We rent machines and operators to estates, nurseries and park crews, who move loads over wet lawns and woodland tracks. We need a battery-electric tracked utility platform that carries our powered tools in front and can be ridden.

1. Five machines a year, at a works cost under €45,000 each.
2. It travels on our trailer: at most 2.6 m long without a tool, 1.65 m wide, 1.6 m high and 600 kg.
3. Drive power of 22.4 kW in all, from 72 V, which our chargers supply. At least 9 km/h, and two hours' work at an average draw of 2.5 kW.
4. It climbs a 20-degree slope, and holds on it when parked, with a 120 kg rider and a full tool load drawn in.
5. Mean ground pressure under 20 kPa, fully loaded.
6. Tool load 200 kg. Our tools hang on two 19 mm pins, 262 mm apart between centres. A third ear, 130 mm from the pin line, takes a 12 mm pin for tilting.
7. With the tool run out forward, the pins go from 160 mm or lower to 500 mm or higher above the ground. The tool tilts by 60 degrees, and loads draw back at least 450 mm for travel.
8. The rider's floor is no higher than 350 mm. The handrail stands at least 1 m above it and takes a 600 N pull at the top. A foot that slides sideways must not reach the tracks.
9. The operator rides, or walks beside it with a radio. A stop button or loss of signal cuts the drive and sets the brakes.
10. It tows our light trailers, which have 2-inch ball couplers.
11. Outdoor work in rain and mud, to IP54.
12. You are a small steel-fabrication shop. There is no money for moulds or dies, and two fitters assemble the machine with one 250 kg hoist.

# The design

Sizes are in mm; x runs forward, y left and z up from the floor.

## What the ground and the tool ask for

Fully loaded, the machine weighs 520 + 120 + 200 = 840 kg, or 8.24 kN. On 20 degrees the slope pulls 2.8 kN. Soft ground may add a tenth of the weight, so I size the tracks for 3.6 kN.

The tool load gives the other main case. With the links level, its pins stand 238 ahead of the carriage's front rollers, and the rollers are 221 apart. With the load taken at its pins, the front pair carries 1.96 × 459/221 = 4.1 kN, and the rear pair pushes up. A load centred farther ahead adds to both.

## Where things go

| Choice | Taken | Alternative, and why it loses |
|---|---|---|
| Sprocket | Raised, axis at z 440 | On the ground its axis would be at z 233. The motor would then run into the frame rail, which fills z 198 to 274, or further back into the rider's deck |
| Drawing loads in | Carriage on rollers in a U-frame, open in front | A cylinder of 530 stroke is about 650 long when closed. Pinned to the carriage's rear, its foot would end up in the battery |
| Lift | Parallel links | A single arm turns the tool 62 degrees as it lifts, which leaves 22 of the 84 degrees of tilt |
| Lift and tilt power | Actuators with their own pump and valves | A central pump needs hoses round the moving cable chain, whose bend radius is only 50 |
| Sprocket blank | Sand casting | A billet 410 across and 88 thick weighs 31 kg, most of it turned to chips. The cost aim speaks against it |

The battery lies low between the rails, with the electronics case ahead of it and the rider behind. Each track is a separate unit, so the hoist never lifts the whole machine.

## Tracks that float and still pull

The bought belt is 330 wide and has 55 pitches of 82.5. Five wheel stations per side stand level, over 761 of length. Mean pressure is 8,240 N / (2 × 0.33 × 0.761 m²) = 16.4 kPa. The nose stations rise gradually ahead of them and bear in soft ground.

Sixteen pegs move the belt 1.32 m a turn, an effective radius of 0.21 m.

| Each track | Needs | Has |
|---|---|---|
| Torque on the slope | 3.6 kN × 0.21 / 2 = 380 N m | Motor 32 N m × 27 = 864, about 800 after losses |
| Speed | 114 rpm for 9 km/h | 130 rpm, 10.3 km/h |
| Holding | 2.82 kN × 0.21 / 2 = 296 N m | Brake 23 × 27 = 621 N m |
| Reducer | 800 N m | 900 rated, 1,400 peak |

Two motors at 32 N m and 3,340 rpm give the 22.4 kW. The splined hub shaft is 38.2 at its roots, so 800 N m twists it at 73 MPa. Two 30209 taper bearings carry it outboard; the reducer's own bearings carry the other end.

## A carriage that survives mud and bad driving

The rollers are 63.2 across and run between strips 64 apart. A worm gearmotor pulls the carriage by an 08B chain: 135 N m on a radius of 60.8 gives 2.2 kN. Carriage, linkage and load, about 267 kg, need 0.9 kN on the slope. The worm locks itself. If the tracks drive the tool into a stump, a torque limiter slips at 210 N m, or 3.5 kN of chain pull.

At full reach, half the tool load, again taken at the pins, bends each lower rail over the nose support: 981 N × 565 = 554 N m. The 76 × 38 × 3 box has a modulus of about 11.9 cm³, so it sees 47 MPa. If the lift stalls at its lowest, I estimate 9 kN at the tool pins. Then 4.5 kN × 530 = 2.4 kN m gives 200 MPa, a little over half of S355's yield.

## Lift steel sized by the relief valve

Raising 200 kg by 410 over a stroke of 203 takes 1.96 × 410/203 = 4.0 kN on average. The actuator can push 16 kN before its valve opens, so a tool caught under a root sets the strength. At the rod's clevis pin, 8 kN × (8.95/2 + 20.2/4) = 76 N m. On a 12 pin that is 449 MPa; quenched and tempered 42CrMo4 yields at about 900. The foot pin has an eye 30 wide between bosses 24.5 long: by the same sum, 8 kN × (24.5/2 + 0.5 + 30/4) = 162 N m, or 967 MPa, which is over yield. Bearing near the bosses' inner edges eases that; how far must be worked out, or eye and pin made larger, before release.

The actuator pushes up the apex of an A-frame, whose front legs lift the lower arms. The links' pivots are bronze bushes on steel sleeves, or on the trunnion bars' own journals, greased through their bolts.

## The rider

The deck is at z 299 and the handrail's top at 1,417. A pull of 600 N, 1,114 above the feet, puts 334 N m in each post. The 38.1 × 2.5 tube sees 143 MPa, or at most 286 if the pull is at one end and one post takes it all. A 6 mm guard stands 8 from each belt. If its top only followed the tread, 10 over it, it would be just 33 high at x −560 and level with the deck at −610. So it falls less steeply, to 100 over the deck at the deck's end, x −680, where the tail tube holds it. The belt reaches back to −500 − 158 = −658, 22 short of that.

## Making five a year

| Pieces | Material | Process, and what it asks |
|---|---|---|
| Rails, cross members, deck frame, carriage | S355 tube | Sawn and welded; few section sizes |
| Links, side plates, lugs, deck | S355 plate | Laser-cut; reached edges chamfered or tumbled |
| Handrail | S355 tube | Two bends, coped crossbars |
| Sprockets | Aluminium A356 | Cast with drafted pegs; seat milled, bolt faces spot-faced |
| 36 road wheels, 4 idlers | Acetal on aluminium hubs | Turned and milled, since a mould is ruled out; the hub keeps the bearing's fit in hot sun |
| Hub shafts, trunnion bars | 42CrMo4 | Turned; shaft splines hobbed |
| Sprocket hubs | C45 | Turned and broached |
| Pivot bushes | Phosphor bronze | Turned, pressed in |
| Hood, its lid, hub caps, rider's pod | PA12 | Printed by sintering |

Belts, motors, reducers, brakes, actuators, chain, battery, case and radio are bought. No die or permanent mould is needed; the sand-cast sprockets need a pattern, still to be priced.

## Power and moving leads

Copper bars of 150 mm² join the 72 V, 84 Ah battery to a 400 A fuse, isolator and contactor. Leads of 95 mm² carry 370 A to the controllers. Three finned sinks with fans hang under them: 770 W × 0.14/3 K/W is a rise of 36 K, or about 40 K at the tray above them, an estimate. Lift and tilt leads reach the carriage through a drag chain beside the right rail. Both stop buttons are in series with the contactor and brake supply.

## Assembly and service

1. Weld the frames, ream the pivots, bore the drive seats in line, and paint.
2. Build each track unit and hang it on two dowels while its screws go in. Work the belt on with the idler slid forward.
3. Fit the gearmotor, roll the carriage in from the front, close the chain, then close the rails.
4. Hoist in the battery; add power box, case, handrail and cables.

Two M12 rods tension each belt. The chain's upper idler slides 28 to take up wear. A hand release frees each brake for towing.

## Check against the brief

| Need | Verdict |
|---|---|
| Length, width, height | Met: 2,300 of 2,600 with links level and carriage forward; 1,466 of 1,650 over the hold-down brackets; 1,417 of 1,600 |
| Mass | Met: 520 of 600 kg, an estimate; weigh the first machine |
| Power, voltage, speed | Voltage and speed met: 72 V, and 10.3 km/h for 9. The motors give 22.4 kW, but whether the 84 Ah battery can supply the 370 A isn't shown; its maker must confirm it, or a stronger one be chosen |
| Two hours at 2.5 kW | Met: 6.0 kWh gives 2.4 h, or 2.2 h with a tenth held in reserve |
| 20-degree slope | Torque and brakes met; grip and stability to be tested |
| Ground pressure | Met: 16.4 kPa mean, under 20 |
| Tool load | Strength to be load-tested, and the sums above leave a margin except at the lift's foot pin, which stays open; balance at full reach is missed until the first nose station is lowered |
| Pin height, draw-back | Met by the pins, 144 to 554 for 160 to 500, and by the carriage's travel, 530 for 450; clearance over the rails to be tested with each tool |
| Tilt | Stroke gives 84 degrees for 60; clearance to be tested with each tool |
| Tool pins, tilt pin, hitch ball | Met: 19.05 bushes 262 apart, 12 eye on the tilt actuator, 50.8 ball; towing itself is to be tested |
| Floor, handrail | Met: 299, under 350; 1,118 above it, over 1,000; 143 to 286 MPa, under S355's yield of 355 |
| Sliding foot | A guard at least 100 high runs along the deck's whole edge, to 22 behind the belt; to be tested. A lifted foot can still reach the tread |
| Stops, radio loss, IP54 | To be tested |
| Hoist | Met: the heaviest lift, a track unit with its drive, is under 140 kg by estimate, for a 250 kg hoist. Work by two fitters is to be tried on the first machine |
| Cost | Not costed; parts and hours must be priced against €45,000 before release. Standard tube, laser-cut plate, the cast sprocket and bought drives serve it |

Trade-offs I accept, but for the first two, which must change before release (the model still lacks the belt covers and still has the first nose station raised); until then nobody should ride the machine or run a full load out:

- The tread is open from above, so a lifted foot can still reach it over the guard. Each belt needs a bolted-on steel cover from the handrail back round the idler, closed down to the guard all the way; its room for packed mud and a fixing that bears a rider's step have to be worked out, and it adds some weight.
- On a hard floor, a full load at full reach rocks the machine forward about x 585, onto its nose wheels, unless its own 520 kg centre behind 585 − 200 × 886/520 = 244. The first nose station, at x 789, must come down level with the five behind it, which scuffs lawns more in turns; the belt's run round it and its mesh with the sprocket have to be worked out. A load at the pins is then held if the machine's own 520 kg centre well behind 789 − 200 × 682/520 = 527, where it would only just balance; to be confirmed by weighing with the carriage fully forward, and with each tool whose load lies farther ahead.
- The lift goes below its travel height only with the carriage fully forward; otherwise the tilt actuator could meet the chain.
- Full power empties the battery in about a quarter of an hour.
- The control board is uncoated and relies on the case's seals.

design.py (build123d, millimetres) builds the pieces and their assembly, and ends with product, the parts list, where each made piece names the folder of its shop programs. Its other words: bodies: what moves as one, the first standing still; joins: how the copies of a body hold; joints: a tree, each at 0 in the pose drawn; stops: copies that meet at the end of a range; loops: pins that close a linkage; couples: gears, screws, belts and cables; rolls: how it runs on the floor; cables: drawn only; order: each copy with the way it comes from, and how far; show: about six seconds of the product at work; along: threaded on before the wire is fixed; beside: lies by the product; carries: the load of its use; yearly: how many are made in a year; spec: the ratings, loads, sizes and flows of such a product; drives: what moves each axis; tools: tool points with their payload. Part 1 of 5:

FILE: design.py
"""Tracked all-terrain utility platform. X is forward, Y left, Z up; a point of two numbers is (x, z) in side view."""
import math
from collections import defaultdict
from functools import partial

from build123d import *
from build123d.topology import SkipClean


RIGHT, LEFT = -1, 1
SIDES = {RIGHT: "right", LEFT: "left"}
PITCH = {3: 0.5, 4: 0.7, 5: 0.8, 6: 1, 8: 1.25, 10: 1.5, 12: 1.75}  # metric coarse threads
TAP_DRILL = {3: 2.5, 4: 3.3, 5: 4.2, 6: 5, 8: 6.8, 10: 8.5, 12: 10.2}
CLEAR = {3: 3.4, 4: 4.5, 5: 5.5, 6: 6.6, 8: 9, 10: 11, 12: 13}  # their clearance holes


def toward(point, length, angle):
    return point[0] + length * math.cos(math.radians(angle)), point[1] + length * math.sin(math.radians(angle))


def heading(a, b):
    return math.degrees(math.atan2(b[1] - a[1], b[0] - a[0]))


def plus(a, b):
    return a[0] + b[0], a[1] + b[1]


def minus(a, b):
    return a[0] - b[0], a[1] - b[1]


def meet(a, reach_a, b, reach_b):
    """Where two links meet, to the left of the line between their pivots."""
    span = math.dist(a, b)
    return toward(a, reach_a, heading(a, b) + math.degrees(math.acos((reach_a ** 2 + span ** 2 - reach_b ** 2) / (2 * reach_a * span))))


def ring(radius, count, first=0):
    return [toward((0, 0), radius, first + 360 * k / count) for k in range(count)]


def grid(x, y):
    return [(i * x / 2, j * y / 2) for i in (-1, 1) for j in (-1, 1)]


# ---- Main frame
INCH, TUBE, DEEP, WALL = 25.4, 38.1, 76.2, 3
THIN, MEDIUM, PLATE, HEAVY = 3, 6, 8, 10  # plate thicknesses
WELD_GAP = 0.3  # on a hole that takes a welded piece
EDGE_BREAK = 0.3  # cut edges that a hand meets are chamfered so much; small pieces are tumbled
RAIL_Y = 327
RAIL_IN, RAIL_OUT = RAIL_Y - TUBE / 2, RAIL_Y + TUBE / 2
RAIL_TAIL, SLOT_REAR, RAIL_FRONT = -360, 365, 1281
RAIL_BOTTOM, SLOT = 198, 76
RAIL_Z, RAIL_TOP = RAIL_BOTTOM + DEEP / 2, RAIL_BOTTOM + DEEP
SLOT_Z, UPPER_RAIL_Z = RAIL_TOP + SLOT / 2, RAIL_TOP + SLOT + TUBE / 2
UPPER_RAIL_TOP = UPPER_RAIL_Z + TUBE / 2
STRIP_W, STRIP_PITCH, STRIP_HOLES = 19, 127, 7
UPPER_END_SCREWS, LOWER_END_SCREWS = (-8.5, 8.5), (-24, 0, 24)
CROSS_X = (-292, 31, 255)
OUTRIGGER_X, OUTRIGGER_SCREWS = (-198, 190), grid(64, 48)
FLANGE_SCREWS, KEY_HOLE = [plus((x, RAIL_Z), p) for x in OUTRIGGER_X for p in OUTRIGGER_SCREWS], 10  # the key reaches them through holes in the rail
DOWEL_D, DOWEL_L, DOWEL_X, DOWEL_SLOT = 10, 16, 32, 4  # a track unit hangs on two dowels, the rear one in a hole and the front one in a slot
DOWELS = [(x + way * DOWEL_X, RAIL_Z) for x, way in zip(OUTRIGGER_X, (-1, 1))]
NOSE_STAY, NOSE_STAY_SCREWS = (907, 120), [(0, -31), (0, 31)]
CENTRE_TUBE_FRONT, CHAIN_WINDOW = 1186, (350, 480, 24)  # the window's ends and width
DECK_REAR, DECK_FRONT, DECK_HALF, DECK_Z = -680, CROSS_X[0] - TUBE / 2, RAIL_OUT, 296
HITCH_X, HITCH_TUBE, HITCH_BAR_T, HITCH_SHANK = -765, 50.8, 20, 25.4
HITCH_TUBE_Z = DECK_Z - TUBE - HITCH_TUBE / 2
DECK_JOIST_X = (-370, -465, -555)
GUARD_HEIGHT, GUARD_OVER, GUARD_LAND = 100, 10, 12  # a guard beside each belt: its least height over the deck and over the tread, the land for its welds
BUFFER_D, BUFFER_H = 16, 16
CRUSH_WALL = 2.5  # of the sleeves that take bolts through the rails

# ---- Handrail
HANDRAIL_X, HANDRAIL_TOP, HANDRAIL_BEND, HANDRAIL_WALL = CROSS_X[0], 1398, 115, 2.5
CROSSBAR_D, CROSSBAR_Z = 31.75, (490, 930)
FOOT_BOLTS = (-45, 45)
HANDRAIL_FOOT = RAIL_TOP + HEAVY
POD, POD_Z, POD_ANGLE, POD_EAR = (42, 166, 50), 1180, 145, 18  # the rider's controls face him from behind the right post
POD_DEVICES, POD_SCREWS, POD_LEAD = {"Rider stop button": 50, "Joystick": 0, "Selector": -50}, [(0, -92), (0, 92)], -25  # heights on the pod
POST_HOLE, POST_EXIT_Z = 12, 440  # the pod's lead runs down inside the post

# ---- Track units; u is measured outward from the middle of a belt
TRACK_Y, BELT_W, BELT_T, TREAD_H, BELT_PITCHES = 525, 330, 10, 18, 55
WHEEL_R, IDLER_R, WHEEL_W, WHEEL_U = 80, 130, 30, 79
WHEEL_Z = TREAD_H + BELT_T + WHEEL_R
STATIONS = [(-176, WHEEL_Z), (5, WHEEL_Z), (200, WHEEL_Z), (385, WHEEL_Z), (585, WHEEL_Z), (789, 114), (1025, 128), (1243, 150)]
IDLER = (-500, 172)
SPROCKET, SPROCKET_R, SPROCKET_T, SPROCKET_BORE = (95, 440), 205, 12, 75.1
PEGS, PEG_D, PEG_SPAN, PEG_DRAFT = 16, 20, 88, 1.5
SPROCKET_BOLTS = ring(137 / 2, 4, 45)
SPOT_FACE_D, SPOT_FACE_DEPTH = 28, 1.5  # the washers of those bolts lie on cut faces
SPROCKET_BOLT_U = SPOT_FACE_DEPTH - SPROCKET_T / 2
HOLD_DOWN, HOLD_DOWN_Y, HOLD_BRACKET_Y = (432, 321), (459, 610), 712
HOLD_BOX, HOLD_BOLTS = (248, 240), [(-185, 22), (-185, -22), (-222, 0)]  # bolts: along and across the bracket, from the axle
HOLD_ANGLE = heading(HOLD_BOX, HOLD_DOWN)
HOLD_FOOT_BOLTS = [(x, 244) for x in (392, 462, 506)]
SIDE_U, NOSE_JOINT_X, NOSE_H = 50, 292, 76  # side plates: inner face, where the nose begins, its height
AXLE_D, AXLE_SLOT = 32, 20  # the slot lets the idler axle come forward so far
TENSION_X, TENSION_U, TENSION_T, TENSION_TOP, TENSION_TAP = -330, 25, 12, 274, 16
TIE_TUBES = [(-62, 268), (250, 262)]  # they join the side plates under the sprocket
SIDE_PLATE_HOLES = [(-470, 216), (-126, WHEEL_Z), (250, WHEEL_Z), (-35, 350)]  # they hold the plates on the router, and lie behind wheels and hub stay
NOSE_PLATE_HOLES = [(x - 50, z) for x, z in STATIONS if x > NOSE_JOINT_X]  # likewise
BEARING_W = 15  # 6205, sealed on both sides
TREAD = [(0, -160, -36, 0), (0, -20, 22, 0), (0, 62, 160, 0), (0.5, -102, -30, 0), (0.5, 14, 52, 12), (0.5, 60, 120, 0)]  # place in the pitch, from y, to y, skew

# ---- Track drives
MOTOR_R, MOTOR_U, MOTOR_L, MOTOR_SHAFT_D = 112, -238, 93, 20
PILOT_D, PILOT_L, PILOT_WALL, PILOT_PLAY = 142, 5, 4, 0.03  # motor and reducer centre in the one bore of the brake housing
MOTOR_SCREWS, BRAKE_HOUSING_SCREWS, BRAKE_SCREWS = ring(103, 4, 45), ring(80, 4), ring(56, 3)
BRAKE_HOUSING_U, REDUCER_U, REDUCER_RATIO = MOTOR_U + MOTOR_L, -93, 27
REDUCER_D, REDUCER_SCREWS, HUB_SPIGOT_D, SEAT_PLAY = 180, ring(104, 8, 22.5), 100, 0.06
HUB_D, HUB_HALF, HUB_GROOVE, REDUCER_NOSE_U = 45, 22, (42.5, 1.85), -27  # groove to DIN 471
SPLINE_MODULE, SPLINE_TEETH, SPLINE_ANGLE, SPLINE_PLAY, SPLINE_U, SPLINE_NECK = 1.5, 28, 20, 0.1, (-68, 6), 38  # involute, centred on its tips
TAPER_W, CONE_U = 20.75, (34, 88)  # the backs of the two bearing cones
HUB_HOUSING_U = (24, SIDE_U + PLATE, 89)
HUB_SCREWS, HUB_CAP_SCREWS = ring(62, 4), ring(57, 8, 22.5)
O_RING, O_RING_GROOVE = (92, 2.5), (3.4, 2)  # under the hub cap: bore and cord; width and depth

# ---- Carriage and its chain
ROLLER_X, ROLLER_D, ROLLER_FLANGE_D = (967, 1188), 63.2, 72
TRAVEL = (-485, round(RAIL_FRONT - BUFFER_H - ROLLER_D / 2 - ROLLER_X[1], 1))
CARRIAGE_Y, CARRIAGE_REAR, CARRIAGE_FRONT, CARRIAGE_TOP, BRACE_ANGLE = 289, 912, 1250, 520, 37
SILL_H = 50.8
CARRIAGE_WALL = 6  # of the posts and cross tubes, which carry the lift
SILL_TOP = SLOT_Z + SILL_H / 2
TOP_TUBE = (CARRIAGE_REAR + TUBE / 2, CARRIAGE_TOP - INCH / 2)
LOW_TUBE = (CARRIAGE_REAR + DEEP - SILL_H / 2, 408)
GEARBOX, GEARBOX_Y, GEARBOX_W, WORM_DROP = (355, 318), -74, 90, 55
GEARBOX_SCREWS, GEARBOX_PLATE_T = ring(55, 6), 12
GEARBOX_BOLTS, GEARBOX_LUG_Z = (-45, 3), 230  # how far the bolts stand ahead of the output axis, and how high
CHAIN_PITCH, DRIVE_TEETH, IDLER_TEETH = 12.7, 30, 11  # 08B-1
DRIVE_R, CHAIN_IDLER_R = [CHAIN_PITCH / 2 / math.sin(math.pi / teeth) for teeth in (DRIVE_TEETH, IDLER_TEETH)]
RETURN_IDLER, LOWER_IDLER = (1222, 240), (420, 247)  # the lower idler
UPPER_IDLER = (475, RETURN_IDLER[1] + 2 * CHAIN_IDLER_R)
CHAIN_SLOT, CHAIN_SLOT_ANGLE, IDLER_SLEEVE_D = (-12, 16), 61, 18  # the upper idler is moved along its slots to take up two pitches of chain
CHAIN_Z, CHAIN_H, CHAIN_W = RETURN_IDLER[1] + CHAIN_IDLER_R, 11.8, 17
CLAMP_X, CLAMP_SIZE, CLAMP_SCREWS = 1078, (44, 37), grid(26, 27)
FLAG, SWITCH_LEAD, SWITCH_GAP = (30, 20, HEAVY), 6, 2  # under the left sill: it covers each switch for the last 6 of the travel, and nowhere else
SWITCH_X = (CARRIAGE_REAR + TRAVEL[0] + SWITCH_LEAD, CARRIAGE_REAR + FLAG[0] + TRAVEL[1] - SWITCH_LEAD)
SWITCH_Z, FLAG_Z = 256, SLOT_Z - SILL_H / 2 - FLAG[2]
DRAG_TRAY, DRAG_TRAY_X = dict(w=90, h=25, wall=3, length=740), 380  # the drag chain lies in it, along the right rail
DRAG_Y, DRAG_R, DRAG_SIZE, DRAG_BAND = -246, 50, (46, 16), 12  # the chain's place, bend, section and side bands
DRAG_ENDS, DRAG_BEND_X, DRAG_END_L, DRAG_SCREWS = (426, 1026), 1063, 36, [(-26, -17), (-26, 17)]
DRAG_Z = RAIL_BOTTOM + DRAG_TRAY["wall"] + DRAG_SIZE[1] / 2

# ---- Lift linkage
LINK, LINK_ANGLE, LINK_W, LINK_Y = 402, 17, 56, 145
LIFT_RANGE = (-40.4, 21.5)  # the actuator's whole stroke
LOWER_PIVOT, LINK_SPACING = (954, 276), (8, 190)
UPPER_PIVOT = plus(LOWER_PIVOT, LINK_SPACING)
TOOL_LOW = toward(LOWER_PIVOT, LINK, LINK_ANGLE)
TOOL_MID = plus(TOOL_LOW, LINK_SPACING)
TOOL_TOP_AT, TOOL_PIN_AT, TOOL_Y = (58, 366), (70, 28), 126  # from the tool plate's lower pivot
TOOL_TOP, TOOL_PIN = plus(TOOL_LOW, TOOL_TOP_AT), plus(TOOL_LOW, TOOL_PIN_AT)
LEG_PIN_AT, FRONT_LEG, REAR_LEG, FRONT_LEG_Y, REAR_LEG_Y = 335, 480, 320, 108, 80
LEG_PIN, LEG_PIVOT = toward(LOWER_PIVOT, LEG_PIN_AT, LINK_ANGLE), (962, 551)
APEX = meet(LEG_PIVOT, REAR_LEG, LEG_PIN, FRONT_LEG)
ACTUATOR_FOOT, ACTUATOR_BRACKET_Y, ACTUATOR_BRACKET_R = (1078, 363), 40, 40
BOSS_D, BOSS_L, BUSH_D, BUSH_L, PIN_D, SLEEVE_L = 40, 26, 25, 27.5, 19.05, 28
PIN_PLAY, PRESS, CLOSE_IN, GREASE_D, GREASE_DEPTH = 0.08, 0.06, 0.05, 3, 24  # a bush closes in when it is pressed home
APEX_HALF, TILT_HALF = 45, TOOL_Y - 1
ROD_D, ROD_PIN_D, TILT_ROD_DEPTH = 20, 12, 33
LIFT_CLOSED, LIFT_STROKE, TILT_CLOSED, TILT_STROKE, TILT_OUT = 325, 203, 300, 152, 15
SENSOR_Y, SENSOR_Z = (31, 39), 44  # a stroke sensor lies along the left side of each cylinder

# ---- Case and electrics; what is inside
CASE_X, CASE_SIZE, CASE_FLOOR, CASE_SEAM, CASE_TOP, CASE_WALL = 160, (286, 546), 402, 550, 598, 4
CASE_RIBS_Y, CASE_RIB_GAP = (-160, 0, 160), 52
GASKET_T, GASKET_GAP = 3, 2  # foam, and the gap that the limiters leave for it
TRAY_REAR, TRAY_FRONT, TRAY_HALF, TRAY_TOP = 18, 287, 250, CASE_FLOOR - GASKET_GAP
TRAY_POSTS = [(CROSS_X[1], -150), (CROSS_X[1], 150), (CROSS_X[2], -215), (CROSS_X[2], 215)]
CONTROLLER, CONTROLLER_AT = (150, 130, 56), [(200, -152), (200, 152)]
CONVERTER, CONVERTER_AT = (150, 110, 60), (200, 0)
SUPPLY_TERMINALS, PHASE_TERMINALS = [(-45, -18), (-12, 18)], [(30, -35), (30, 0), (30, 35)]  # plus and minus; the three phases
MODULE_EDGE, TERMINAL = 7, (22, 8, 14)  # from a module's corner to its screws; a terminal's diameter and height, and the depth of its M8 thread
PALM_W, PALM_T = 25, 4  # of a lug for 95 mm2; its barrel is drawn as part of the lead
HEAT_SINK, HEAT_SINK_AT, HEAT_SINK_BASE = (150, 130, 50), [(165, -152), (165, 0), (165, 152)], 10  # one under each module
HEAT_SINK_SCREWS, FAN, FAN_SCREWS = [(x, y) for x in (-20, 60) for y in (-40, 40)], (120, 120, 38), grid(105, 105)
PILLARS, PILLAR_H = [(x, y) for x in (108, 268) for y in (-232, 232)], 110
CASE_SCREWS, WASHER_T = [(PILLARS[0][0], y) for y in (-72, 72)], 1.6
PILLAR_Z = CASE_FLOOR + CASE_WALL + WASHER_T
SHELF_Z, SHELF_T = PILLAR_Z + PILLAR_H, 5
DRIVER, DRIVER_AT = (90, 56, 30), [(205, -185), (205, -120), (205, -55)]
BOARD, BOARD_AT, BOARD_HOLES = (110, 90, 1.6), (200, 70), grid(100, 80)
RECEIVER, RECEIVER_AT = (64, 36, 16), (205, 180)
FLOOR_GLAND_X, FLOOR_GLANDS = 70, {"actuators": (-118, 25), "strokes": (-76, 16), "carriage": (-34, 25), "fans": (34, 16)}  # y, thread
PHASE_Y, PHASE_Z = 222, (432, 463, 494)
REAR_GLANDS = {"plus": (-160, 438, 25), "safety": (-160, 468, 16), "pod": (-160, 494, 16), "minus": (160, 438, 25), "rider": (160, 468, 16), "antenna": (160, 494, 16),
               **{f"{SIDES[side]} signals": (side * PHASE_Y, 524, 16) for side in SIDES},
               **{f"{SIDES[side]} phase {z}": (side * PHASE_Y, z, 20) for side in SIDES for z in PHASE_Z}}  # y, z, thread
BOARD_PLUGS = {"safety": (-45, -18), "lid stop": (-45, 4), "rider": (-45, 22), "limits": (46, 0), "right drive": (-20, -36), "drivers": (15, -37), "strokes": (35, -37),
               "left drive": (-20, 36), "pod": (-2, 36), "receiver": (18, 37)}
JUNCTION, JUNCTION_Z = (66, 50, 28), 458  # on the inner face of the carriage's right post
SENSOR_SOCKET, STOP_BUTTON, LID_RIVETS = (-203, 468), (93, 0), [(52, -35), (134, 35)]
FRONT_RIVETS = [(-238, 495), (-72, 495), (64, 497), (64, 508), (120, 495), (238, 495)]  # y, z
BATTERY_X, BATTERY = -144, (256, 540, 170)
BATTERY_TOP, BATTERY_STOP_X, EYE_BOLTS = RAIL_BOTTOM + BATTERY[2], -100, [(0, -194), (0, 194)]
BATTERY_TRAY_HOLES = grid(240, 560)  # they hold the tray on the router, and drain its corners
STRAP_Y, PAD_T, PAD_SQUEEZE = 235, 3, 0.5
STRAP_Z = BATTERY_TOP + PAD_T - PAD_SQUEEZE
HOOD_X, HOOD, HOOD_WALL, HOOD_FLANGE, HOOD_CORNER = -98, (156, 300, 156), 3.5, 18, 26
HOOD_SCREWS, LIMITER_D = grid(120, 318), 8  # a brass limiter stands in each screw hole of the hood, its lid, the pod, the case's floor and the hub caps
HOOD_LID_H, HOOD_RIM, LID_SCREWS, LID_EAR, INSERT = 26, 8, grid(174, 200), 16, (7, 10)
HOOD_Z, BOX_FLOOR_TOP, BOX_FLOOR_SCREWS = BATTERY_TOP + GASKET_GAP, BATTERY_TOP + MEDIUM, [(-58, -12), (58, -12), (0, -128), (0, 128)]
HOOD_LID_Z = HOOD_Z + HOOD[2] - HOOD_LID_H
ISOLATOR_AT, PLUG_AT, PLUG_BODY, PLUG_POCKET, PLUG_SCREWS = (22, 45), (0, -45), (26, 70), (20, 60), grid(36, 80)  # from the middle of the hood
# All terminals in the power box face up at one height, and five like bars join them
BAR, BAR_PITCH, TERMINAL_PITCH = (30, 5), 60, 48
SWITCHGEAR, FUSE, RESISTOR, RELAY = (100, 60, 48), (100, 36, 48), (70, 28, 16), (56, 24, 28)
FUSE_AT, CONTACTOR_AT = minus(ISOLATOR_AT, (BAR_PITCH, 0)), minus(ISOLATOR_AT, (0, BAR_PITCH + TERMINAL_PITCH))
BOX_UNITS = {"Main fuse": (FUSE, FUSE_AT), "Isolator": (SWITCHGEAR, ISOLATOR_AT), "Contactor": (SWITCHGEAR, CONTACTOR_AT), "Precharge resistor": (RESISTOR, (-50, -93)), "Precharge relay": (RELAY, (-22, -95))}
FUSE_ENDS, ISOLATOR_ENDS, CONTACTOR_ENDS = [[plus(at, (0, side * TERMINAL_PITCH / 2)) for side in SIDES] for at in (FUSE_AT, ISOLATOR_AT, CONTACTOR_AT)]
PLUS_OUTLET = toward(CONTACTOR_ENDS[0], BAR_PITCH, 213)
MINUS_OUTLET = (PLUS_OUTLET[0], -PLUS_OUTLET[1])
BATTERY_POSTS, KEEP_ALIVE = [toward(FUSE_ENDS[0], BAR_PITCH, 270), toward(MINUS_OUTLET, BAR_PITCH, -4)], (-50, 114)
BARS = [(BATTERY_POSTS[0], FUSE_ENDS[0]), (FUSE_ENDS[1], ISOLATOR_ENDS[1]), (ISOLATOR_ENDS[0], CONTACTOR_ENDS[1]), (CONTACTOR_ENDS[0], PLUS_OUTLET), (BATTERY_POSTS[1], MINUS_OUTLET)]
BAR_Z, TONGUE = BOX_FLOOR_TOP + SWITCHGEAR[2] + TERMINAL[1], (20, 10)
OUTLET_Z, POWER_LEAD_AT, SAFETY_SOCKET = BAR_Z - TONGUE[1] / 2, (48, 18), (0, REAR_GLANDS["safety"][1])  # where a power plug's lead leaves it; x and z on the hood's right end
PEDAL, PEDAL_AT = (100, 70, 24), (-380, 200)
SADDLE, SWITCH_LEAD_Z, YELLOW_X = (16, 22, 4), 232, 258  # a cable saddle's opening and bar; where the cables run along the frame
SWITCH_SADDLES_X, YELLOW_SADDLES_Y = (570, 850), (-120, 70)
ANTENNA_Y, TIES_Z = 245, (560, 745, 900)
TRANSMITTER_AT, TRANSMITTER_TURN, TRANSMITTER_LEAN = (1165, -951), 28, 45


# ======================================================================================================================
# Features that many pieces share
# ======================================================================================================================
LOW = (Align.CENTER, Align.CENTER, Align.MIN)


def outline(*corners):
    """A polygon; a third number rounds that corner."""
    area = sum(a[0] * b[1] - b[0] * a[1] for a, b in zip(corners, corners[1:] + corners[:1]))
    with BuildSketch() as sketch:
        Polygon(*[c[:2] for c in (corners if area > 0 else corners[::-1])], align=None)
        for corner in corners:
            if len(corner) > 2:
                fillet(sketch.vertices().sort_by_distance((*corner[:2], 0))[0], corner[2])
    return sketch.sketch


def wrap(wheels):
    """An anticlockwise loop round wheels (centre, radius); a negative radius presses from outside.
    For each wheel: centre, radius, the heading at which the loop comes, and the angle through which it turns."""
    ways = [heading(a, b) - math.degrees(math.asin((rb - ra) / math.dist(a, b))) for (a, ra), (b, rb) in zip(wheels, wheels[1:] + wheels[:1])]
    return [(centre, radius, ways[k - 1], (ways[k] - ways[k - 1]) % 360 if radius > 0 else -((ways[k - 1] - ways[k]) % 360)) for k, (centre, radius) in enumerate(wheels)]


def loop_face(wheels, grow=0):
    """The face inside such a loop."""
    arcs = [[toward(centre, radius + grow, comes - 90 + turn * part) for part in (0, 0.5, 1)] for centre, radius, comes, turn in wrap(wheels)]
    with BuildSketch() as sketch:
        with BuildLine():
            for arc, following in zip(arcs, arcs[1:] + arcs[:1]):
                ThreePointArc(*arc)
                Line(arc[2], following[0])
        make_face()
    return sketch.sketch


def along_loop(wheels, count, grow=0, shift=0):
    """Evenly spaced places on such a loop, each a point and a heading."""
    bends, runs = wrap(wheels), []
    for (centre, radius, comes, turn), (next_centre, next_radius, goes, _) in zip(bends, bends[1:] + bends[:1]):
        leaves = toward(centre, radius + grow, goes - 90)
        runs += [(math.radians(turn) * (radius + grow), centre, radius + grow, comes, turn), (math.dist(leaves, toward(next_centre, next_radius + grow, goes - 90)), leaves, 0, goes, 0)]
    total, places = sum(run[0] for run in runs), []
    for k in range(count):
        left = (k + shift) * total / count
        for length, start, radius, way, turn in runs:
            if left <= length:
                way += turn * left / length
                places.append((toward(start, radius, way - 90) if radius else toward(start, left, way), way))
                break
            left -= length
    return places


def holes(points, diameter):
    """Through holes along z."""
    with Locations(*points):
        Hole(diameter / 2)


def rod(start, along, diameter, length, mode=Mode.ADD):
    with Locations(Plane(origin=start, z_dir=along).location):
        Cylinder(diameter / 2, length, align=LOW, mode=mode)


def bore(start, along, diameter, length):
    rod(start, along, diameter, length, Mode.SUBTRACT)


def block(xs, ys, zs, mode=Mode.ADD):
    with Locations((sum(xs) / 2, sum(ys) / 2, sum(zs) / 2)):
        Box(*(abs(b - a) for a, b in (xs, ys, zs)), mode=mode)


def slab(size, radius, z, height, at=(0, 0), mode=Mode.ADD):
    """An upright prism with rounded corners."""
    with BuildSketch(Plane.XY.offset(z), mode=Mode.PRIVATE) as sketch:
        with Locations(at):
            RectangleRounded(size[0], size[1], radius)
    extrude(sketch.sketch, amount=height, mode=mode)


def revolved(*points):
    """A solid about z from half its section, (radius, z)."""
    with BuildPart() as part:
        with BuildSketch(Plane.XZ):
            add(outline(*points))
        revolve(axis=Axis.Z)
    return part.part


def tap_drill_depth(size, depth):
    return depth + 3 * PITCH[size]


def blind_thread(mouth, along, size, depth):
    """A tapped hole, with the tap drill's hole and point under it."""
    core, floor = TAP_DRILL[size] / 2, tap_drill_depth(size, depth)
    cutter = revolved((0, 0), (size / 2, 0), (size / 2, depth), (core, depth), (core, floor), (0, floor + 0.6 * core))
    with Locations(Plane(origin=mouth, z_dir=along).location):
        add(cutter, mode=Mode.SUBTRACT)


def contour(start, steps, edge, inside=False):
    """(radius, z) along a stepped shaft or bore; each step is (diameter, the z at which it ends). Edges are chamfered, but those of grooves."""
    points, sign = [], 1 if inside else -1
    ends = [start] + [z for _, z in steps]
    narrow = [0 < k < len(steps) - 1 and ends[k + 1] - ends[k] < 3 for k in range(len(steps))]
    for k, (diameter, _) in enumerate(steps):
        r = diameter / 2
        cut = [edge if not 0 <= j < len(steps) or (sign * (steps[j][0] - diameter) > 2 * edge and not narrow[j]) else 0 for j in (k - 1, k + 1)]
        points += [(r + sign * cut[0], ends[k]), (r, ends[k] + cut[0])] if cut[0] else [(r, ends[k])]
        points += [(r, ends[k + 1] - cut[1]), (r + sign * cut[1], ends[k + 1])] if cut[1] else [(r, ends[k + 1])]
    return points


def turned(outside, inside=None, start=0, edge=0.5, taps=()):
    """A turned piece about z. taps: (thread, depth, 1 for the upper end or -1 for the lower)."""
    end = outside[-1][1]
    core = contour(start, inside, edge, True) if inside else [(0, start), (0, end)]
    with BuildPart() as part:
        with BuildSketch(Plane.XZ):
            Polygon(*contour(start, outside, edge), *core[::-1], align=None)
        revolve(axis=Axis.Z)
        for size, depth, which in taps:
            blind_thread((0, 0, end if which > 0 else start), (0, 0, -which), size, depth)
    return part.part


def tube(w, h, length, wall=WALL):
    """Box section along x from 0: w across, h high."""
    with BuildPart() as part:
        with BuildSketch(Plane.YZ):
            RectangleRounded(w, h, wall + 2)
            RectangleRounded(w - 2 * wall, h - 2 * wall, 2, mode=Mode.SUBTRACT)
        extrude(amount=length)
    return part.part


def dressed(section, *ends):
    """A sawn section whose open ends, the first (0) or the last (-1) along x, are filed by hand."""
    with BuildPart() as part:
        add(section)
        for end in ends:
            chamfer(part.faces().sort_by(Axis.X)[end].edges(), EDGE_BREAK)
    return part.part


def plate(sketch, thickness, *patterns):
    """A flat piece on z = 0; each pattern is (points, diameter)."""
    with BuildPart() as part:
        extrude(sketch, amount=thickness)
        for points, diameter in patterns:
            holes(points, diameter)
    return part.part


def rectangle(xs, ys, radius=3):
    return outline((xs[0], ys[0], radius), (xs[1], ys[0], radius), (xs[1], ys[1], radius), (xs[0], ys[1], radius))


def centred(width, height, radius=3):
    return rectangle((-width / 2, width / 2), (-height / 2, height / 2), radius)


def module_screws(size, at=(0, 0)):
    """Large modules have a screw at each corner, small ones one at each end."""
    length, width = size[0] - 2 * MODULE_EDGE, size[1] - 2 * MODULE_EDGE
    return [plus(at, p) for p in (grid(length, width) if size[1] > 100 else [(-length / 2, 0), (length / 2, 0)])]


# ======================================================================================================================
# Main frame
# ======================================================================================================================
LOWER_RAIL = dict(w=TUBE, h=DEEP, length=RAIL_FRONT - RAIL_TAIL)
UPPER_RAIL = dict(w=TUBE, h=TUBE, length=RAIL_FRONT - SLOT_REAR)
CROSS_MEMBER = dict(w=TUBE, h=DEEP, length=2 * RAIL_IN)
CENTRE_TUBE_REAR = CROSS_X[2] + TUBE / 2
CENTRE_TUBE = dict(w=TUBE, h=TUBE, length=CENTRE_TUBE_FRONT - CENTRE_TUBE_REAR)
FLANGE_Y = TRACK_Y - SIDE_U - 2 * PLATE
OUTRIGGER = dict(w=TUBE, h=DEEP, length=FLANGE_Y - RAIL_OUT)
NOSE_DROP = dict(w=TUBE, h=TUBE, length=RAIL_BOTTOM - NOSE_STAY[1] + TUBE / 2)
NOSE_OUTRIGGER = dict(w=TUBE, h=TUBE, length=FLANGE_Y - RAIL_OUT)
DECK_BEARER = dict(w=INCH, h=TUBE, length=DECK_FRONT - DECK_REAR - TUBE)
DECK_BEARER_Y = RAIL_IN - INCH / 2
DECK_PLUGS = [(x, side * DECK_BEARER_Y) for x in (-600, -400) for side in SIDES]  # they hold the deck on the router, and are then plug-welded to the bearers
DECK_JOIST = dict(w=INCH, h=TUBE, length=2 * DECK_BEARER_Y - INCH)
DECK_TAIL_TUBE = dict(w=TUBE, h=TUBE, length=2 * DECK_HALF)
DRAW_TUBE = dict(w=HITCH_TUBE, h=HITCH_TUBE, length=DECK_FRONT - DECK_REAR, wall=4)
STOP_POST = dict(outside=[(BUFFER_D, ROLLER_X[0] + TRAVEL[0] - ROLLER_D / 2 - BUFFER_H - SLOT_REAR)], taps=[(6, 12, 1)])
TRAY_POST = dict(outside=[(25, TRAY_TOP - PLATE - RAIL_TOP)], taps=[(8, 18, 1)])
STRAP_POST = dict(outside=[(25, STRAP_Z - RAIL_TOP)], taps=[(8, 18, 1)])
GEARBOX_LUG = dict(leg=100, wall=15, length=60)
SWITCH_BRACKET = dict(leg=32, wall=4, length=30)


def make_lower_rail():
    with BuildPart() as rail:
        add(dressed(tube(**LOWER_RAIL), 0))
        for x in FOOT_BOLTS:
            bore((HANDRAIL_X + x - RAIL_TAIL, 0, DEEP / 2), (0, 0, -1), CLEAR[10] + 2 * CRUSH_WALL + WELD_GAP, DEEP)
        for x, z in HOLD_FOOT_BOLTS:
            bore((x - RAIL_TAIL, -TUBE / 2, z - RAIL_Z), (0, 1, 0), CLEAR[8] + 2 * CRUSH_WALL + WELD_GAP, TUBE)
        for x, z in FLANGE_SCREWS:
            bore((x - RAIL_TAIL, -TUBE / 2, z - RAIL_Z), (0, 1, 0), KEY_HOLE, TUBE)
    return rail.part


def crush_sleeve(bolt, length):
    with BuildPart() as part:
        Cylinder(CLEAR[bolt] / 2 + CRUSH_WALL, length, align=LOW)
        Hole(CLEAR[bolt] / 2)
    return part.part


def make_upright_rail_sleeve():
    return crush_sleeve(10, DEEP)


def make_cross_rail_sleeve():
    return crush_sleeve(8, TUBE)


def make_upper_rail():
    return tube(**UPPER_RAIL)


STRIP_PLUGS = [(UPPER_RAIL["length"] / 2 + (k - STRIP_HOLES // 2) * STRIP_PITCH, 0) for k in range(STRIP_HOLES)]


def make_rail_strip():
    """The rollers' path, plug-welded through its holes."""
    return plate(rectangle((0, UPPER_RAIL["length"]), (-STRIP_W / 2, STRIP_W / 2), 1), MEDIUM, (STRIP_PLUGS, 9))


def make_rail_back_plate():
    return plate(rectangle((-TUBE / 2, TUBE / 2), (0, UPPER_RAIL_TOP - RAIL_TOP), 1), MEDIUM)


def make_rail_gusset():
    return plate(outline((0, 0), (0, 108), (-18, 108, 5), (-48, 35, 10), (-48, 0)), PLATE)


def rail_plug(height, screws):
    return plate(centred(TUBE - 2 * WALL - WELD_GAP, height - 2 * WALL - WELD_GAP, 2.5), HEAVY, ([(0, z) for z in screws], 8))


def make_upper_rail_plug():
    return rail_plug(TUBE, UPPER_END_SCREWS)


def make_lower_rail_plug():
    return rail_plug(DEEP, LOWER_END_SCREWS)


END_SCREWS_Z = [UPPER_RAIL_Z + z for z in UPPER_END_SCREWS] + [RAIL_Z + z for z in LOWER_END_SCREWS]


def make_rail_end_plate():
    shape = rectangle((-TUBE / 2, TUBE / 2), (RAIL_BOTTOM - SLOT_Z, UPPER_RAIL_TOP - SLOT_Z))
    return plate(shape, PLATE, ([(0, z - SLOT_Z) for z in END_SCREWS_Z], CLEAR[8]), ([(0, 0)], 6))


def make_cross_member():
    return tube(**CROSS_MEMBER)


def make_centre_tube():
    """The chain's lower strand drops in through the window and runs inside."""
    rear, front, width = CHAIN_WINDOW
    with BuildPart() as centre:
        add(dressed(tube(**CENTRE_TUBE), -1))
        slab((front - rear, width), 6, TUBE / 2 - WALL, WALL, ((rear + front) / 2 - CENTRE_TUBE_REAR, 0), Mode.SUBTRACT)
    return centre.part


def make_return_lug():
    return plate(outline((-75, -38), (22, -30, 18), (26, 24, 20), (-30, 16, 10), (-40, -9), (-75, -9)), MEDIUM, ([(0, 0)], 12))


def make_idler_arm():
    """Its tail runs back along the centre tube to the cross member, as a gusset against the chain's pull"""
    back, top = minus((CENTRE_TUBE_REAR, RAIL_TOP - WALL - 2), UPPER_IDLER)
    with BuildSketch() as shape:
        add(outline((back, -82), (-20, -82), (-20, -34, 8), (62, -12, 24), (-56, 84, 10), (-82, 72, 6), (-82, top, 8), (back, top)))
        with Locations(toward((0, 0), sum(CHAIN_SLOT) / 2, CHAIN_SLOT_ANGLE)):
            SlotCenterToCenter(CHAIN_SLOT[1] - CHAIN_SLOT[0], CLEAR[12], rotation=CHAIN_SLOT_ANGLE, mode=Mode.SUBTRACT)
    return plate(shape.sketch, MEDIUM, ([minus(LOWER_IDLER, UPPER_IDLER)], 12))


GEARBOX_BACK, LUG_HOLE = CENTRE_TUBE_REAR - GEARBOX[0], 12.2


def make_gearbox_plate():
    back, low = GEARBOX_BACK + 2, RAIL_BOTTOM + 6 - GEARBOX[1]
    with BuildSketch() as shape:
        Circle(68)
        add(outline((back, low, 6), (24, low, 12), (46, -44), (0, 0), (-56, 34), (back, RAIL_TOP - GEARBOX[1], 10)))
    return plate(shape.sketch, GEARBOX_PLATE_T, ([(0, 0)], 62), (GEARBOX_SCREWS, CLEAR[8]), ([(x, GEARBOX_LUG_Z - GEARBOX[1]) for x in GEARBOX_BOLTS], 12))


def angle_bar(leg, wall, length):
    """Along x from 0, with its heel on that axis."""
    with BuildPart() as bar:
        block((0, length), (0, leg), (0, wall))
        block((0, length), (0, wall), (0, leg))
    return bar.part


def make_gearbox_lug():
    """It takes the chain's pull, which acts well to the side of the gearbox plate."""
    with BuildPart() as lug:
        add(angle_bar(**GEARBOX_LUG))
        holes([(GEARBOX_LUG["length"] / 2, x - GEARBOX_BACK) for x in GEARBOX_BOLTS], LUG_HOLE)
    return lug.part


def make_outrigger():
    return tube(**OUTRIGGER)


def make_outrigger_flange():
    with BuildSketch() as shape:
        add(centred(94, DEEP + 10, 6))
        with Locations((DOWEL_X, 0)):
            SlotCenterToCenter(DOWEL_SLOT, DOWEL_D + 0.2, mode=Mode.SUBTRACT)
    return plate(shape.sketch, PLATE, (OUTRIGGER_SCREWS, CLEAR[8]), ([(-DOWEL_X, 0)], DOWEL_D + 0.2), ([(0, 0)], 10.5))  # the middle hole vents the tube


NOSE_KEY_AT = TUBE / 2 + NOSE_STAY_SCREWS[1][1]


def make_nose_drop():
    with BuildPart() as drop:
        add(tube(**NOSE_DROP))
        bore((NOSE_KEY_AT, -TUBE / 2, 0), (0, 1, 0), KEY_HOLE, TUBE)
    return drop.part


def make_nose_outrigger():
    return tube(**NOSE_OUTRIGGER)


def make_nose_flange():
    return plate(centred(54, 88, 6), PLATE, (NOSE_STAY_SCREWS, CLEAR[8]), ([(0, 0)], 10.5))


def make_battery_tray():
    half = (CROSS_X[1] - CROSS_X[0]) / 2
    return plate(centred(2 * half, 2 * RAIL_IN - 16, 8), THIN, (grid(200, 400), 20), (BATTERY_TRAY_HOLES, CLEAR[6]))


def make_tray_post():
    return turned(**TRAY_POST)


def make_strap_post():
    return turned(**STRAP_POST)


def make_battery_stop():
    """It is welded along its outer face only, so that no bead meets the battery."""
    return plate(outline((-40, 0), (40, 0), (40, 36, 8), (-40, 36, 8)), MEDIUM)


def make_cable_saddle():
    """Both feet are welded to the frame, and the cables are tied to its bar."""
    width, height, bar = SADDLE
    inner, outer = width / 2, width / 2 + bar
    return plate(outline((-outer, 0), (-inner, 0), (-inner, height, 4), (inner, height, 4), (inner, 0), (outer, 0), (outer, height + bar, 8), (-outer, height + bar, 8)), MEDIUM)


def make_stop_post():
    return turned(**STOP_POST)


def make_switch_bracket():
    with BuildPart() as bracket:
        add(angle_bar(**SWITCH_BRACKET))
        holes([(SWITCH_BRACKET["length"] / 2, RAIL_IN - CARRIAGE_Y)], 12)  # M12 x 1
    return bracket.part


DRAG_TRAY_SCREWS = [plus((DRAG_ENDS[0] - DRAG_TRAY_X, DRAG_Y + RAIL_IN - DRAG_TRAY["w"] / 2), p) for p in DRAG_SCREWS]


def make_drag_chain_tray():
    width, height, wall, length = DRAG_TRAY.values()
    with BuildPart() as tray:
        block((0, length), (-width / 2, width / 2), (0, height))
        block((0, length), (wall - width / 2, width / 2 - wall), (wall, height), Mode.SUBTRACT)
        holes(DRAG_TRAY_SCREWS, 4)
    return dressed(tray.part, 0, -1)


# ---- Rider's platform, hitch and handrail
def make_deck_bearer():
    return tube(**DECK_BEARER)


def make_deck_joist():
    return tube(**DECK_JOIST)


def make_deck_tail_tube():
    return tube(**DECK_TAIL_TUBE)


def make_deck_gusset():
    depth = DECK_Z - TUBE - RAIL_BOTTOM - 4
    return plate(outline((0, 0), (-120, 0), (-120, -8, 3), (-10, -depth, 3), (0, -depth)), PLATE)


def make_deck():
    across, along = 70, 34
    pedal = module_screws(PEDAL, PEDAL_AT)
    diamonds = [(DECK_REAR + 55 + row * along / 2, (k + row % 2 / 2) * across) for row in range(16) for k in range(-4, 4) if abs(k + row % 2 / 2) < 4]
    with BuildSketch() as shape:
        add(rectangle((DECK_REAR, DECK_FRONT - 52), (-DECK_HALF, DECK_HALF), 4))
        add(rectangle((DECK_FRONT - 62, DECK_FRONT), (-RAIL_IN + 4, RAIL_IN - 4), 4))
        with Locations(*[p for p in diamonds if min(math.dist(p, screw) for screw in pedal) > 38]):
            Polygon((12, 0), (0, 25), (-12, 0), (0, -25), align=None, mode=Mode.SUBTRACT)
    return plate(shape.sketch, THIN, (pedal, CLEAR[5]), (DECK_PLUGS, CLEAR[6]))


def make_deck_guard():
    """It keeps the rider's foot from the belt's edge and the idler. Its top falls less steeply than the belt; its skirt closes the tail tube, and its leg lies on the rail, under a notch for the handrail's foot"""
    slope = wrap(BELT_WHEELS)[0][2] + 180
    x0, z0 = toward(IDLER, IDLER_R + BELT_T + TREAD_H + GUARD_OVER, slope + 90)
    heel, peak = (DECK_REAR, DECK_Z + THIN + GUARD_HEIGHT), (DECK_FRONT, z0 + (DECK_FRONT - x0) * math.tan(math.radians(slope)))
    skirt, leg_low, leg_high = DECK_Z - TUBE - GUARD_LAND, RAIL_BOTTOM + GUARD_LAND, RAIL_TOP - GUARD_LAND
    shape = outline((*peak, 10), (*heel, 6), (DECK_REAR, skirt, 6), (RAIL_TAIL - skirt + leg_low, skirt, 20), (RAIL_TAIL, leg_low, 10), (DECK_FRONT, leg_low, 6),
                    (DECK_FRONT, leg_high, 6), (RAIL_TAIL, leg_high, 8), (RAIL_TAIL, DECK_Z, 8), (DECK_FRONT, DECK_Z, 6))
    return plate(shape, MEDIUM)


def make_draw_tube():
    return dressed(tube(**DRAW_TUBE), 0)

def make_hitch_bar():
    return plate(outline((-32, -32, 30), (190, -32, 4), (190, 32, 4), (-32, 32, 30)), HITCH_BAR_T, ([(0, 0)], HITCH_SHANK + 0.6))


HOOP_LEG, HOOP_TOP = HANDRAIL_TOP - HANDRAIL_BEND - HANDRAIL_FOOT, 2 * (RAIL_Y - HANDRAIL_BEND)
CROSSBAR_HALF = RAIL_Y - 10
POST_HOLES = [(POST_EXIT_Z - HANDRAIL_FOOT, 90), (POD_Z + POD_LEAD - HANDRAIL_FOOT, POD_ANGLE)]  # in the right post: height and heading


def make_handrail():
    height = HOOP_LEG + HANDRAIL_BEND
    with BuildPart() as hoop:
        with BuildLine(Plane.YZ) as path:
            FilletPolyline((-RAIL_Y, 0), (-RAIL_Y, height), (RAIL_Y, height), (RAIL_Y, 0), radius=HANDRAIL_BEND)
        with BuildSketch():
            with Locations((0, -RAIL_Y)):
                Circle(TUBE / 2)
                Circle(TUBE / 2 - HANDRAIL_WALL, mode=Mode.SUBTRACT)
        sweep(path=path.line)
        for z, angle in POST_HOLES:
            bore((0, -RAIL_Y, z), (*toward((0, 0), 1, angle), 0), POST_HOLE, TUBE)
    return hoop.part


def make_crossbar():
    with BuildPart() as bar:
        with BuildSketch(Plane.YZ):
            Circle(CROSSBAR_D / 2)
            Circle(CROSSBAR_D / 2 - HANDRAIL_WALL, mode=Mode.SUBTRACT)
        extrude(amount=CROSSBAR_HALF, both=True)
        holes([(side * RAIL_Y, 0) for side in SIDES], TUBE + WELD_GAP)  # coped to the posts
    return bar.part


def make_handrail_foot():
    return plate(centred(124, TUBE, 6), HEAVY, ([(x, 0) for x in FOOT_BOLTS], CLEAR[10]), ([(0, 0)], 10.5))


def pod_face():
    return centred(POD[0], POD[1] + 2 * POD_EAR, 8)


def make_pod_plate():
    """It is welded to the post all round."""
    return plate(pod_face(), HEAVY, (POD_SCREWS, 6), ([(0, POD_LEAD)], POST_HOLE))


def make_pod_gasket():
    with BuildSketch() as shape:
        add(pod_face())
        RectangleRounded(POD[0] - 12, POD[1] - 12, 4, mode=Mode.SUBTRACT)
    return plate(shape.sketch, GASKET_T, (POD_SCREWS, LIMITER_D + 0.5))


def make_rider_pod():
    """Stop button, thumb stick and selector lie where the rider's right hand holds the post"""
    with BuildPart() as pod:
        slab(POD, 8, 0, POD[2])
        fillet(pod.edges().group_by(Axis.Z)[-1], 3)
        extrude(pod_face(), amount=4)
        slab([size - 2 * HOOD_WALL for size in POD], 8 - HOOD_WALL, 0, POD[2] - HOOD_WALL, mode=Mode.SUBTRACT)
        holes(POD_SCREWS, LIMITER_D)
        holes([(0, y) for y in POD_DEVICES.values()], 22.4)  # 22 mm panel holes to IEC 60947-5-1
    return pod.part


# ======================================================================================================================
# Track frames and running gear
# ======================================================================================================================
SEAT_U = (WHEEL_U - BEARING_W / 2, WHEEL_U + BEARING_W / 2 - 0.5)
AXLE_TAPS = [(10, 20, -1), (10, 20, 1)]
WHEEL_AXLE = dict(start=-SEAT_U[1], outside=[(25, -SEAT_U[0]), (AXLE_D, SEAT_U[0]), (25, SEAT_U[1])], taps=AXLE_TAPS)
IDLER_AXLE = dict(start=-SEAT_U[1], outside=[(25, -SEAT_U[0]), (AXLE_D, 0.5 - SIDE_U), (45, SIDE_U - 0.5), (AXLE_D, SEAT_U[0]), (25, SEAT_U[1])], taps=AXLE_TAPS)
WHEEL_CAP = dict(outside=[(32, 4), (44, 8)], inside=[(CLEAR[10], 8)])
WHEEL_SEAT, WHEEL_HUB_D, WHEEL_COLLAR, KNURL = 52 - 0.02, 62, (66, 3), 0.4  # N7 for the 6205; the hub's knurl stands 0.2 a side in the acetal
COLLAR_Z = WHEEL_COLLAR[1] - WHEEL_W / 2
WHEEL_HUB = dict(start=-WHEEL_W / 2, outside=[(WHEEL_COLLAR[0], COLLAR_Z), (WHEEL_HUB_D + 0.08, WHEEL_W / 2)],
                 inside=[(46, -BEARING_W / 2), (WHEEL_SEAT, BEARING_W / 2), (55, BEARING_W / 2 + 2.15), (WHEEL_SEAT, WHEEL_W / 2)])  # circlip to DIN 472
WHEEL_BORE = [(WHEEL_COLLAR[0] + 0.4, COLLAR_Z), (WHEEL_HUB_D, WHEEL_W / 2)]
WHEEL_RIBS, WHEEL_RIB_W, WHEEL_POCKET_DEPTH, WHEEL_SLOTS, WHEEL_SLOT_W, WHEEL_SLOT_L = 6, 6, 8, 8, 6.5, 22
WHEEL_BOSS_R, WHEEL_RIM, WHEEL_DISH = 36, 19, 3  # the ribs lie in a dish between boss and rim
HOLD_BOX_TUBE = dict(w=DEEP, h=DEEP, length=HOLD_BRACKET_Y - HEAVY - TRACK_Y - SIDE_U - PLATE, wall=4)
HOLD_AXLE = dict(outside=[(25, HOLD_BRACKET_Y - RAIL_OUT - 0.5)], taps=[(10, 22, 1)])
HOLD_SPACER_BORE = 26
HOLD_SPACER_Y = [(RAIL_OUT + PLATE, HOLD_DOWN_Y[0] - BEARING_W / 2), (HOLD_DOWN_Y[0] + BEARING_W / 2, HOLD_DOWN_Y[1] - BEARING_W / 2), (HOLD_DOWN_Y[1] + BEARING_W / 2, HOLD_BRACKET_Y)]
HOLD_SPACERS = [dict(outside=[(AXLE_D, end - start)], inside=[(HOLD_SPACER_BORE, end - start)]) for start, end in HOLD_SPACER_Y]
HOLD_FLANGE_LINE, HOLD_FLANGE_LEG, HOLD_BEND_R = ((-212, 43), (-6, 21)), 12, 6


def side_plate(hub_radius, *patterns):
    """Drawn where it stands: x along the machine, y up from the floor."""
    x, z = IDLER
    slot, foot = AXLE_D / 2 + 0.2, WHEEL_Z - NOSE_H / 2
    with BuildSketch() as shape:
        add(outline((x - 38, z - slot), (x - 38, z - 38, 8), (-420, z - 38, 20), (-364, 195, 20), (-247, 158, 30), (-215, foot, 30), (NOSE_JOINT_X, foot), (NOSE_JOINT_X, 288, 15),
                    toward(SPROCKET, hub_radius - 1, 40), toward(SPROCKET, hub_radius - 1, 125), (-165, TENSION_TOP, 20), (-410, TENSION_TOP, 30), (x - 38, z + 40, 8), (x - 38, z + slot),
                    (x + AXLE_SLOT + slot, z + slot, slot - 1), (x + AXLE_SLOT + slot, z - slot, slot - 1)))
        with Locations(SPROCKET):
            Circle(hub_radius)
        add(outline((-160, 208, 4), (-85, 270, 4), (-88, 202, 4)), mode=Mode.SUBTRACT)
        add(outline((-38, 292, 5), (12, 306, 8), (90, 210, 4)), mode=Mode.SUBTRACT)
    return plate(shape.sketch, PLATE, ([p for p in STATIONS if p[0] < NOSE_JOINT_X], AXLE_D + WELD_GAP), (SIDE_PLATE_HOLES, CLEAR[8]), *patterns)


def make_outer_side_plate(under=0):
    """The seats of both side plates are cut under size, and bored in line after welding."""
    return side_plate(80, ([SPROCKET], HUB_SPIGOT_D + SEAT_PLAY - under), ([plus(SPROCKET, p) for p in HUB_SCREWS], 8))


def make_inner_side_plate(under=0):
    return side_plate(120, ([SPROCKET], REDUCER_D + SEAT_PLAY - under), (FLANGE_SCREWS + [plus(SPROCKET, p) for p in REDUCER_SCREWS], 8), (DOWELS, DOWEL_D))


def make_tie_tube():
    with BuildPart() as tie:
        Cylinder(CROSSBAR_D / 2, 2 * SIDE_U)
        Hole(CROSSBAR_D / 2 - HANDRAIL_WALL)
    return tie.part


def nose_plate(*patterns):
    half, nose = NOSE_H / 2, STATIONS[-1]
    upper = [(NOSE_JOINT_X, WHEEL_Z + half), (STATIONS[4][0], WHEEL_Z + half, 200), (NOSE_STAY[0], NOSE_STAY[1] + half + 8, 200), (nose[0] + half, nose[1] + half + 2, 34)]
    lower = [(nose[0] + half, nose[1] - half, 34), (NOSE_STAY[0], NOSE_STAY[1] - half - 8, 200), (STATIONS[4][0], WHEEL_Z - half, 200), (NOSE_JOINT_X, WHEEL_Z - half)]
    return plate(outline(*upper, *lower), PLATE, ([p for p in STATIONS if p[0] > NOSE_JOINT_X], AXLE_D + WELD_GAP), (NOSE_PLATE_HOLES, CLEAR[8]), *patterns)


def make_outer_nose_plate():
    return nose_plate()


def make_inner_nose_plate():
    return nose_plate(([plus(NOSE_STAY, p) for p in NOSE_STAY_SCREWS], 8))


def make_hub_stay():
    return plate(outline((-182, 246, 6), (-165, 300, 30), (-110, 318, 60), (-48, 382, 10), (10, 400, 4), (-14, 318, 4), (-85, 296, 40), (-146, 222, 6)), PLATE)


def make_wheel_axle():
    return turned(**WHEEL_AXLE)


def make_idler_axle():
    with BuildPart() as axle:
        add(turned(**IDLER_AXLE))
        for side in SIDES:  # for the tension rods
            bore((-25, 0, side * TENSION_U), (1, 0, 0), 12, 50)
    return axle.part


TENSION_BLOCK_TOP = TENSION_TOP - IDLER[1]


def make_tension_block():
    with BuildPart() as part:
        add(plate(rectangle((-SIDE_U, SIDE_U), (-22, TENSION_BLOCK_TOP), 1), TENSION_T, ([(side * TENSION_U, 0) for side in SIDES], CLEAR[12])))
        blind_thread((0, TENSION_BLOCK_TOP, TENSION_T / 2), (0, -1, 0), 8, TENSION_TAP)
    return part.part


def make_tension_cover():
    return plate(rectangle((-62, 140), (-SIDE_U - PLATE, SIDE_U + PLATE), 6), THIN, ([(0, 0)], CLEAR[8]))


def wheel_blank(radius):
    return dict(start=-WHEEL_W / 2, outside=[(2 * radius, WHEEL_W / 2)], inside=WHEEL_BORE, edge=1)


def wheel_pocket(radius):
    """One of the hollows between the ribs."""
    half = 180 / WHEEL_RIBS
    with BuildSketch() as pocket:
        Circle(radius - WHEEL_RIM - 2)
        Circle(WHEEL_BOSS_R + 2, mode=Mode.SUBTRACT)
        tip = (WHEEL_RIB_W / 2 / math.sin(math.radians(half)), 0)
        Polygon(tip, toward(tip, 2 * radius, -half), toward(tip, 2 * radius, half), align=None, mode=Mode.INTERSECT)
        fillet(pocket.vertices(), 6.5)
    return pocket.sketch


def wheel_slot(radius):
    with BuildSketch() as slot:
        with Locations((radius - 12, 0)):
            SlotOverall(WHEEL_SLOT_L, WHEEL_SLOT_W, rotation=90)
    return slot.sketch


def wheel(radius):
    pocket, slot = wheel_pocket(radius), wheel_slot(radius)
    with BuildPart() as part:
        add(turned(**wheel_blank(radius)))
        for z in (-WHEEL_W / 2, WHEEL_W / 2 - WHEEL_POCKET_DEPTH):
            with BuildSketch(Plane.XY.offset(z)):
                with PolarLocations(0, WHEEL_RIBS):
                    add(pocket)
                with PolarLocations(0, WHEEL_SLOTS):
                    add(slot)
            extrude(amount=WHEEL_POCKET_DEPTH, mode=Mode.SUBTRACT)
        for z in (-WHEEL_W / 2, WHEEL_W / 2 - WHEEL_DISH):
            with BuildSketch(Plane.XY.offset(z)):
                Circle(radius - WHEEL_RIM)
                Circle(WHEEL_BOSS_R, mode=Mode.SUBTRACT)
            extrude(amount=WHEEL_DISH, mode=Mode.SUBTRACT)
    return part.part


def make_road_wheel():
    return wheel(WHEEL_R)


def make_rear_idler():
    return wheel(IDLER_R)


def make_wheel_hub():
    """It holds the bearing when the acetal grows in the sun; the guide lugs push the wheel against its collar"""
    return turned(**WHEEL_HUB)


def make_wheel_cap():
    return turned(**WHEEL_CAP)


def make_hold_down_box():
    return tube(**HOLD_BOX_TUBE)


def hold_bolt(point):
    return toward(toward(HOLD_DOWN, point[0], HOLD_ANGLE), point[1], HOLD_ANGLE + 90)


def make_hold_down_box_cap():
    return plate(centred(DEEP, DEEP, 6), HEAVY, ([minus(hold_bolt(p), HOLD_BOX) for p in HOLD_BOLTS], 8))


def make_hold_down_axle():
    return turned(**HOLD_AXLE)


def make_hold_down_foot():
    shape = outline((-24, 34, 22), (-56, -62, 10), (-56, -96, 8), (92, -96, 6), (92, -62, 10), (30, -32, 15), (22, 34, 22))  # hollow in front, to clear the rear roller's screw
    return plate(shape, PLATE, ([(0, 0)], 25 + WELD_GAP), ([minus(p, HOLD_DOWN) for p in HOLD_FOOT_BOLTS], 8))


def hold_bracket_face():
    (x0, y0), (x1, y1) = HOLD_FLANGE_LINE
    return outline((x0, y0), (x0 - 26, y0 - 24, 8), (x0 - 26, 24 - y0, 8), (x0, -y0), (x1, -y1), (22, 8 - y1, 10), (22, y1 - 8, 10), (x1, y1))


def make_hold_down_bracket():
    """The two long edges are folded outward."""
    start, end = HOLD_FLANGE_LINE
    way, outside = Vector(*minus(end, start)), HOLD_BEND_R + THIN
    with BuildPart() as bracket:
        add(plate(hold_bracket_face(), THIN, ([(0, 0)], CLEAR[10]), (HOLD_BOLTS, CLEAR[8])))
        with BuildSketch(Plane(origin=start, x_dir=(-way.Y, way.X, 0), z_dir=way)):
            with Locations((0, outside)):
                Circle(outside)
                Circle(HOLD_BEND_R, mode=Mode.SUBTRACT)
            Rectangle(outside, outside, align=Align.MIN, mode=Mode.INTERSECT)
            with Locations((HOLD_BEND_R, outside)):
                Rectangle(THIN, HOLD_FLANGE_LEG, align=Align.MIN)
        mirror(extrude(amount=way.length), about=Plane.XZ)
    return bracket.part


def make_hold_down_collar():
    return turned(**HOLD_SPACERS[0])


def make_hold_down_spacer():
    return turned(**HOLD_SPACERS[1])


def make_hold_down_sleeve():
    return turned(**HOLD_SPACERS[2])


# ======================================================================================================================
# Sprockets and their drives; z is u
# ======================================================================================================================
PEG_R, TOOLING_HOLES = SPROCKET_R - 16, ring(125, 4, 180 / (PEGS // 2))
HUB_FLANGE, BRAKE_FLANGE_T = (SPROCKET_T / 2, 18), 12
SPLINE_R, SPLINE_BORE = SPLINE_MODULE * SPLINE_TEETH / 2, 39.5
SPROCKET_HUB = dict(start=-HUB_HALF, outside=[(75, HUB_FLANGE[0]), (165, HUB_FLANGE[1]), (75, HUB_HALF)], inside=[(SPLINE_BORE, HUB_HALF)], edge=1)
HUB_THREAD = (CONE_U[1] - 2, 100, 1.5)  # for a KM9 lock nut
HUB_SHAFT = dict(start=SPLINE_U[0], edge=1,
                 outside=[(HUB_D, -HUB_HALF - HUB_GROOVE[1]), (HUB_GROOVE[0], -HUB_HALF), (HUB_D, SPLINE_U[1]), (SPLINE_NECK, HUB_HALF), (50, HUB_HALF + 5), (60, CONE_U[0]),
                          (HUB_D + 0.02, HUB_THREAD[0]), (HUB_D, HUB_THREAD[1])])
CUP_SEAT = 85 - 0.04  # P7 for the cups of the 30209 bearings
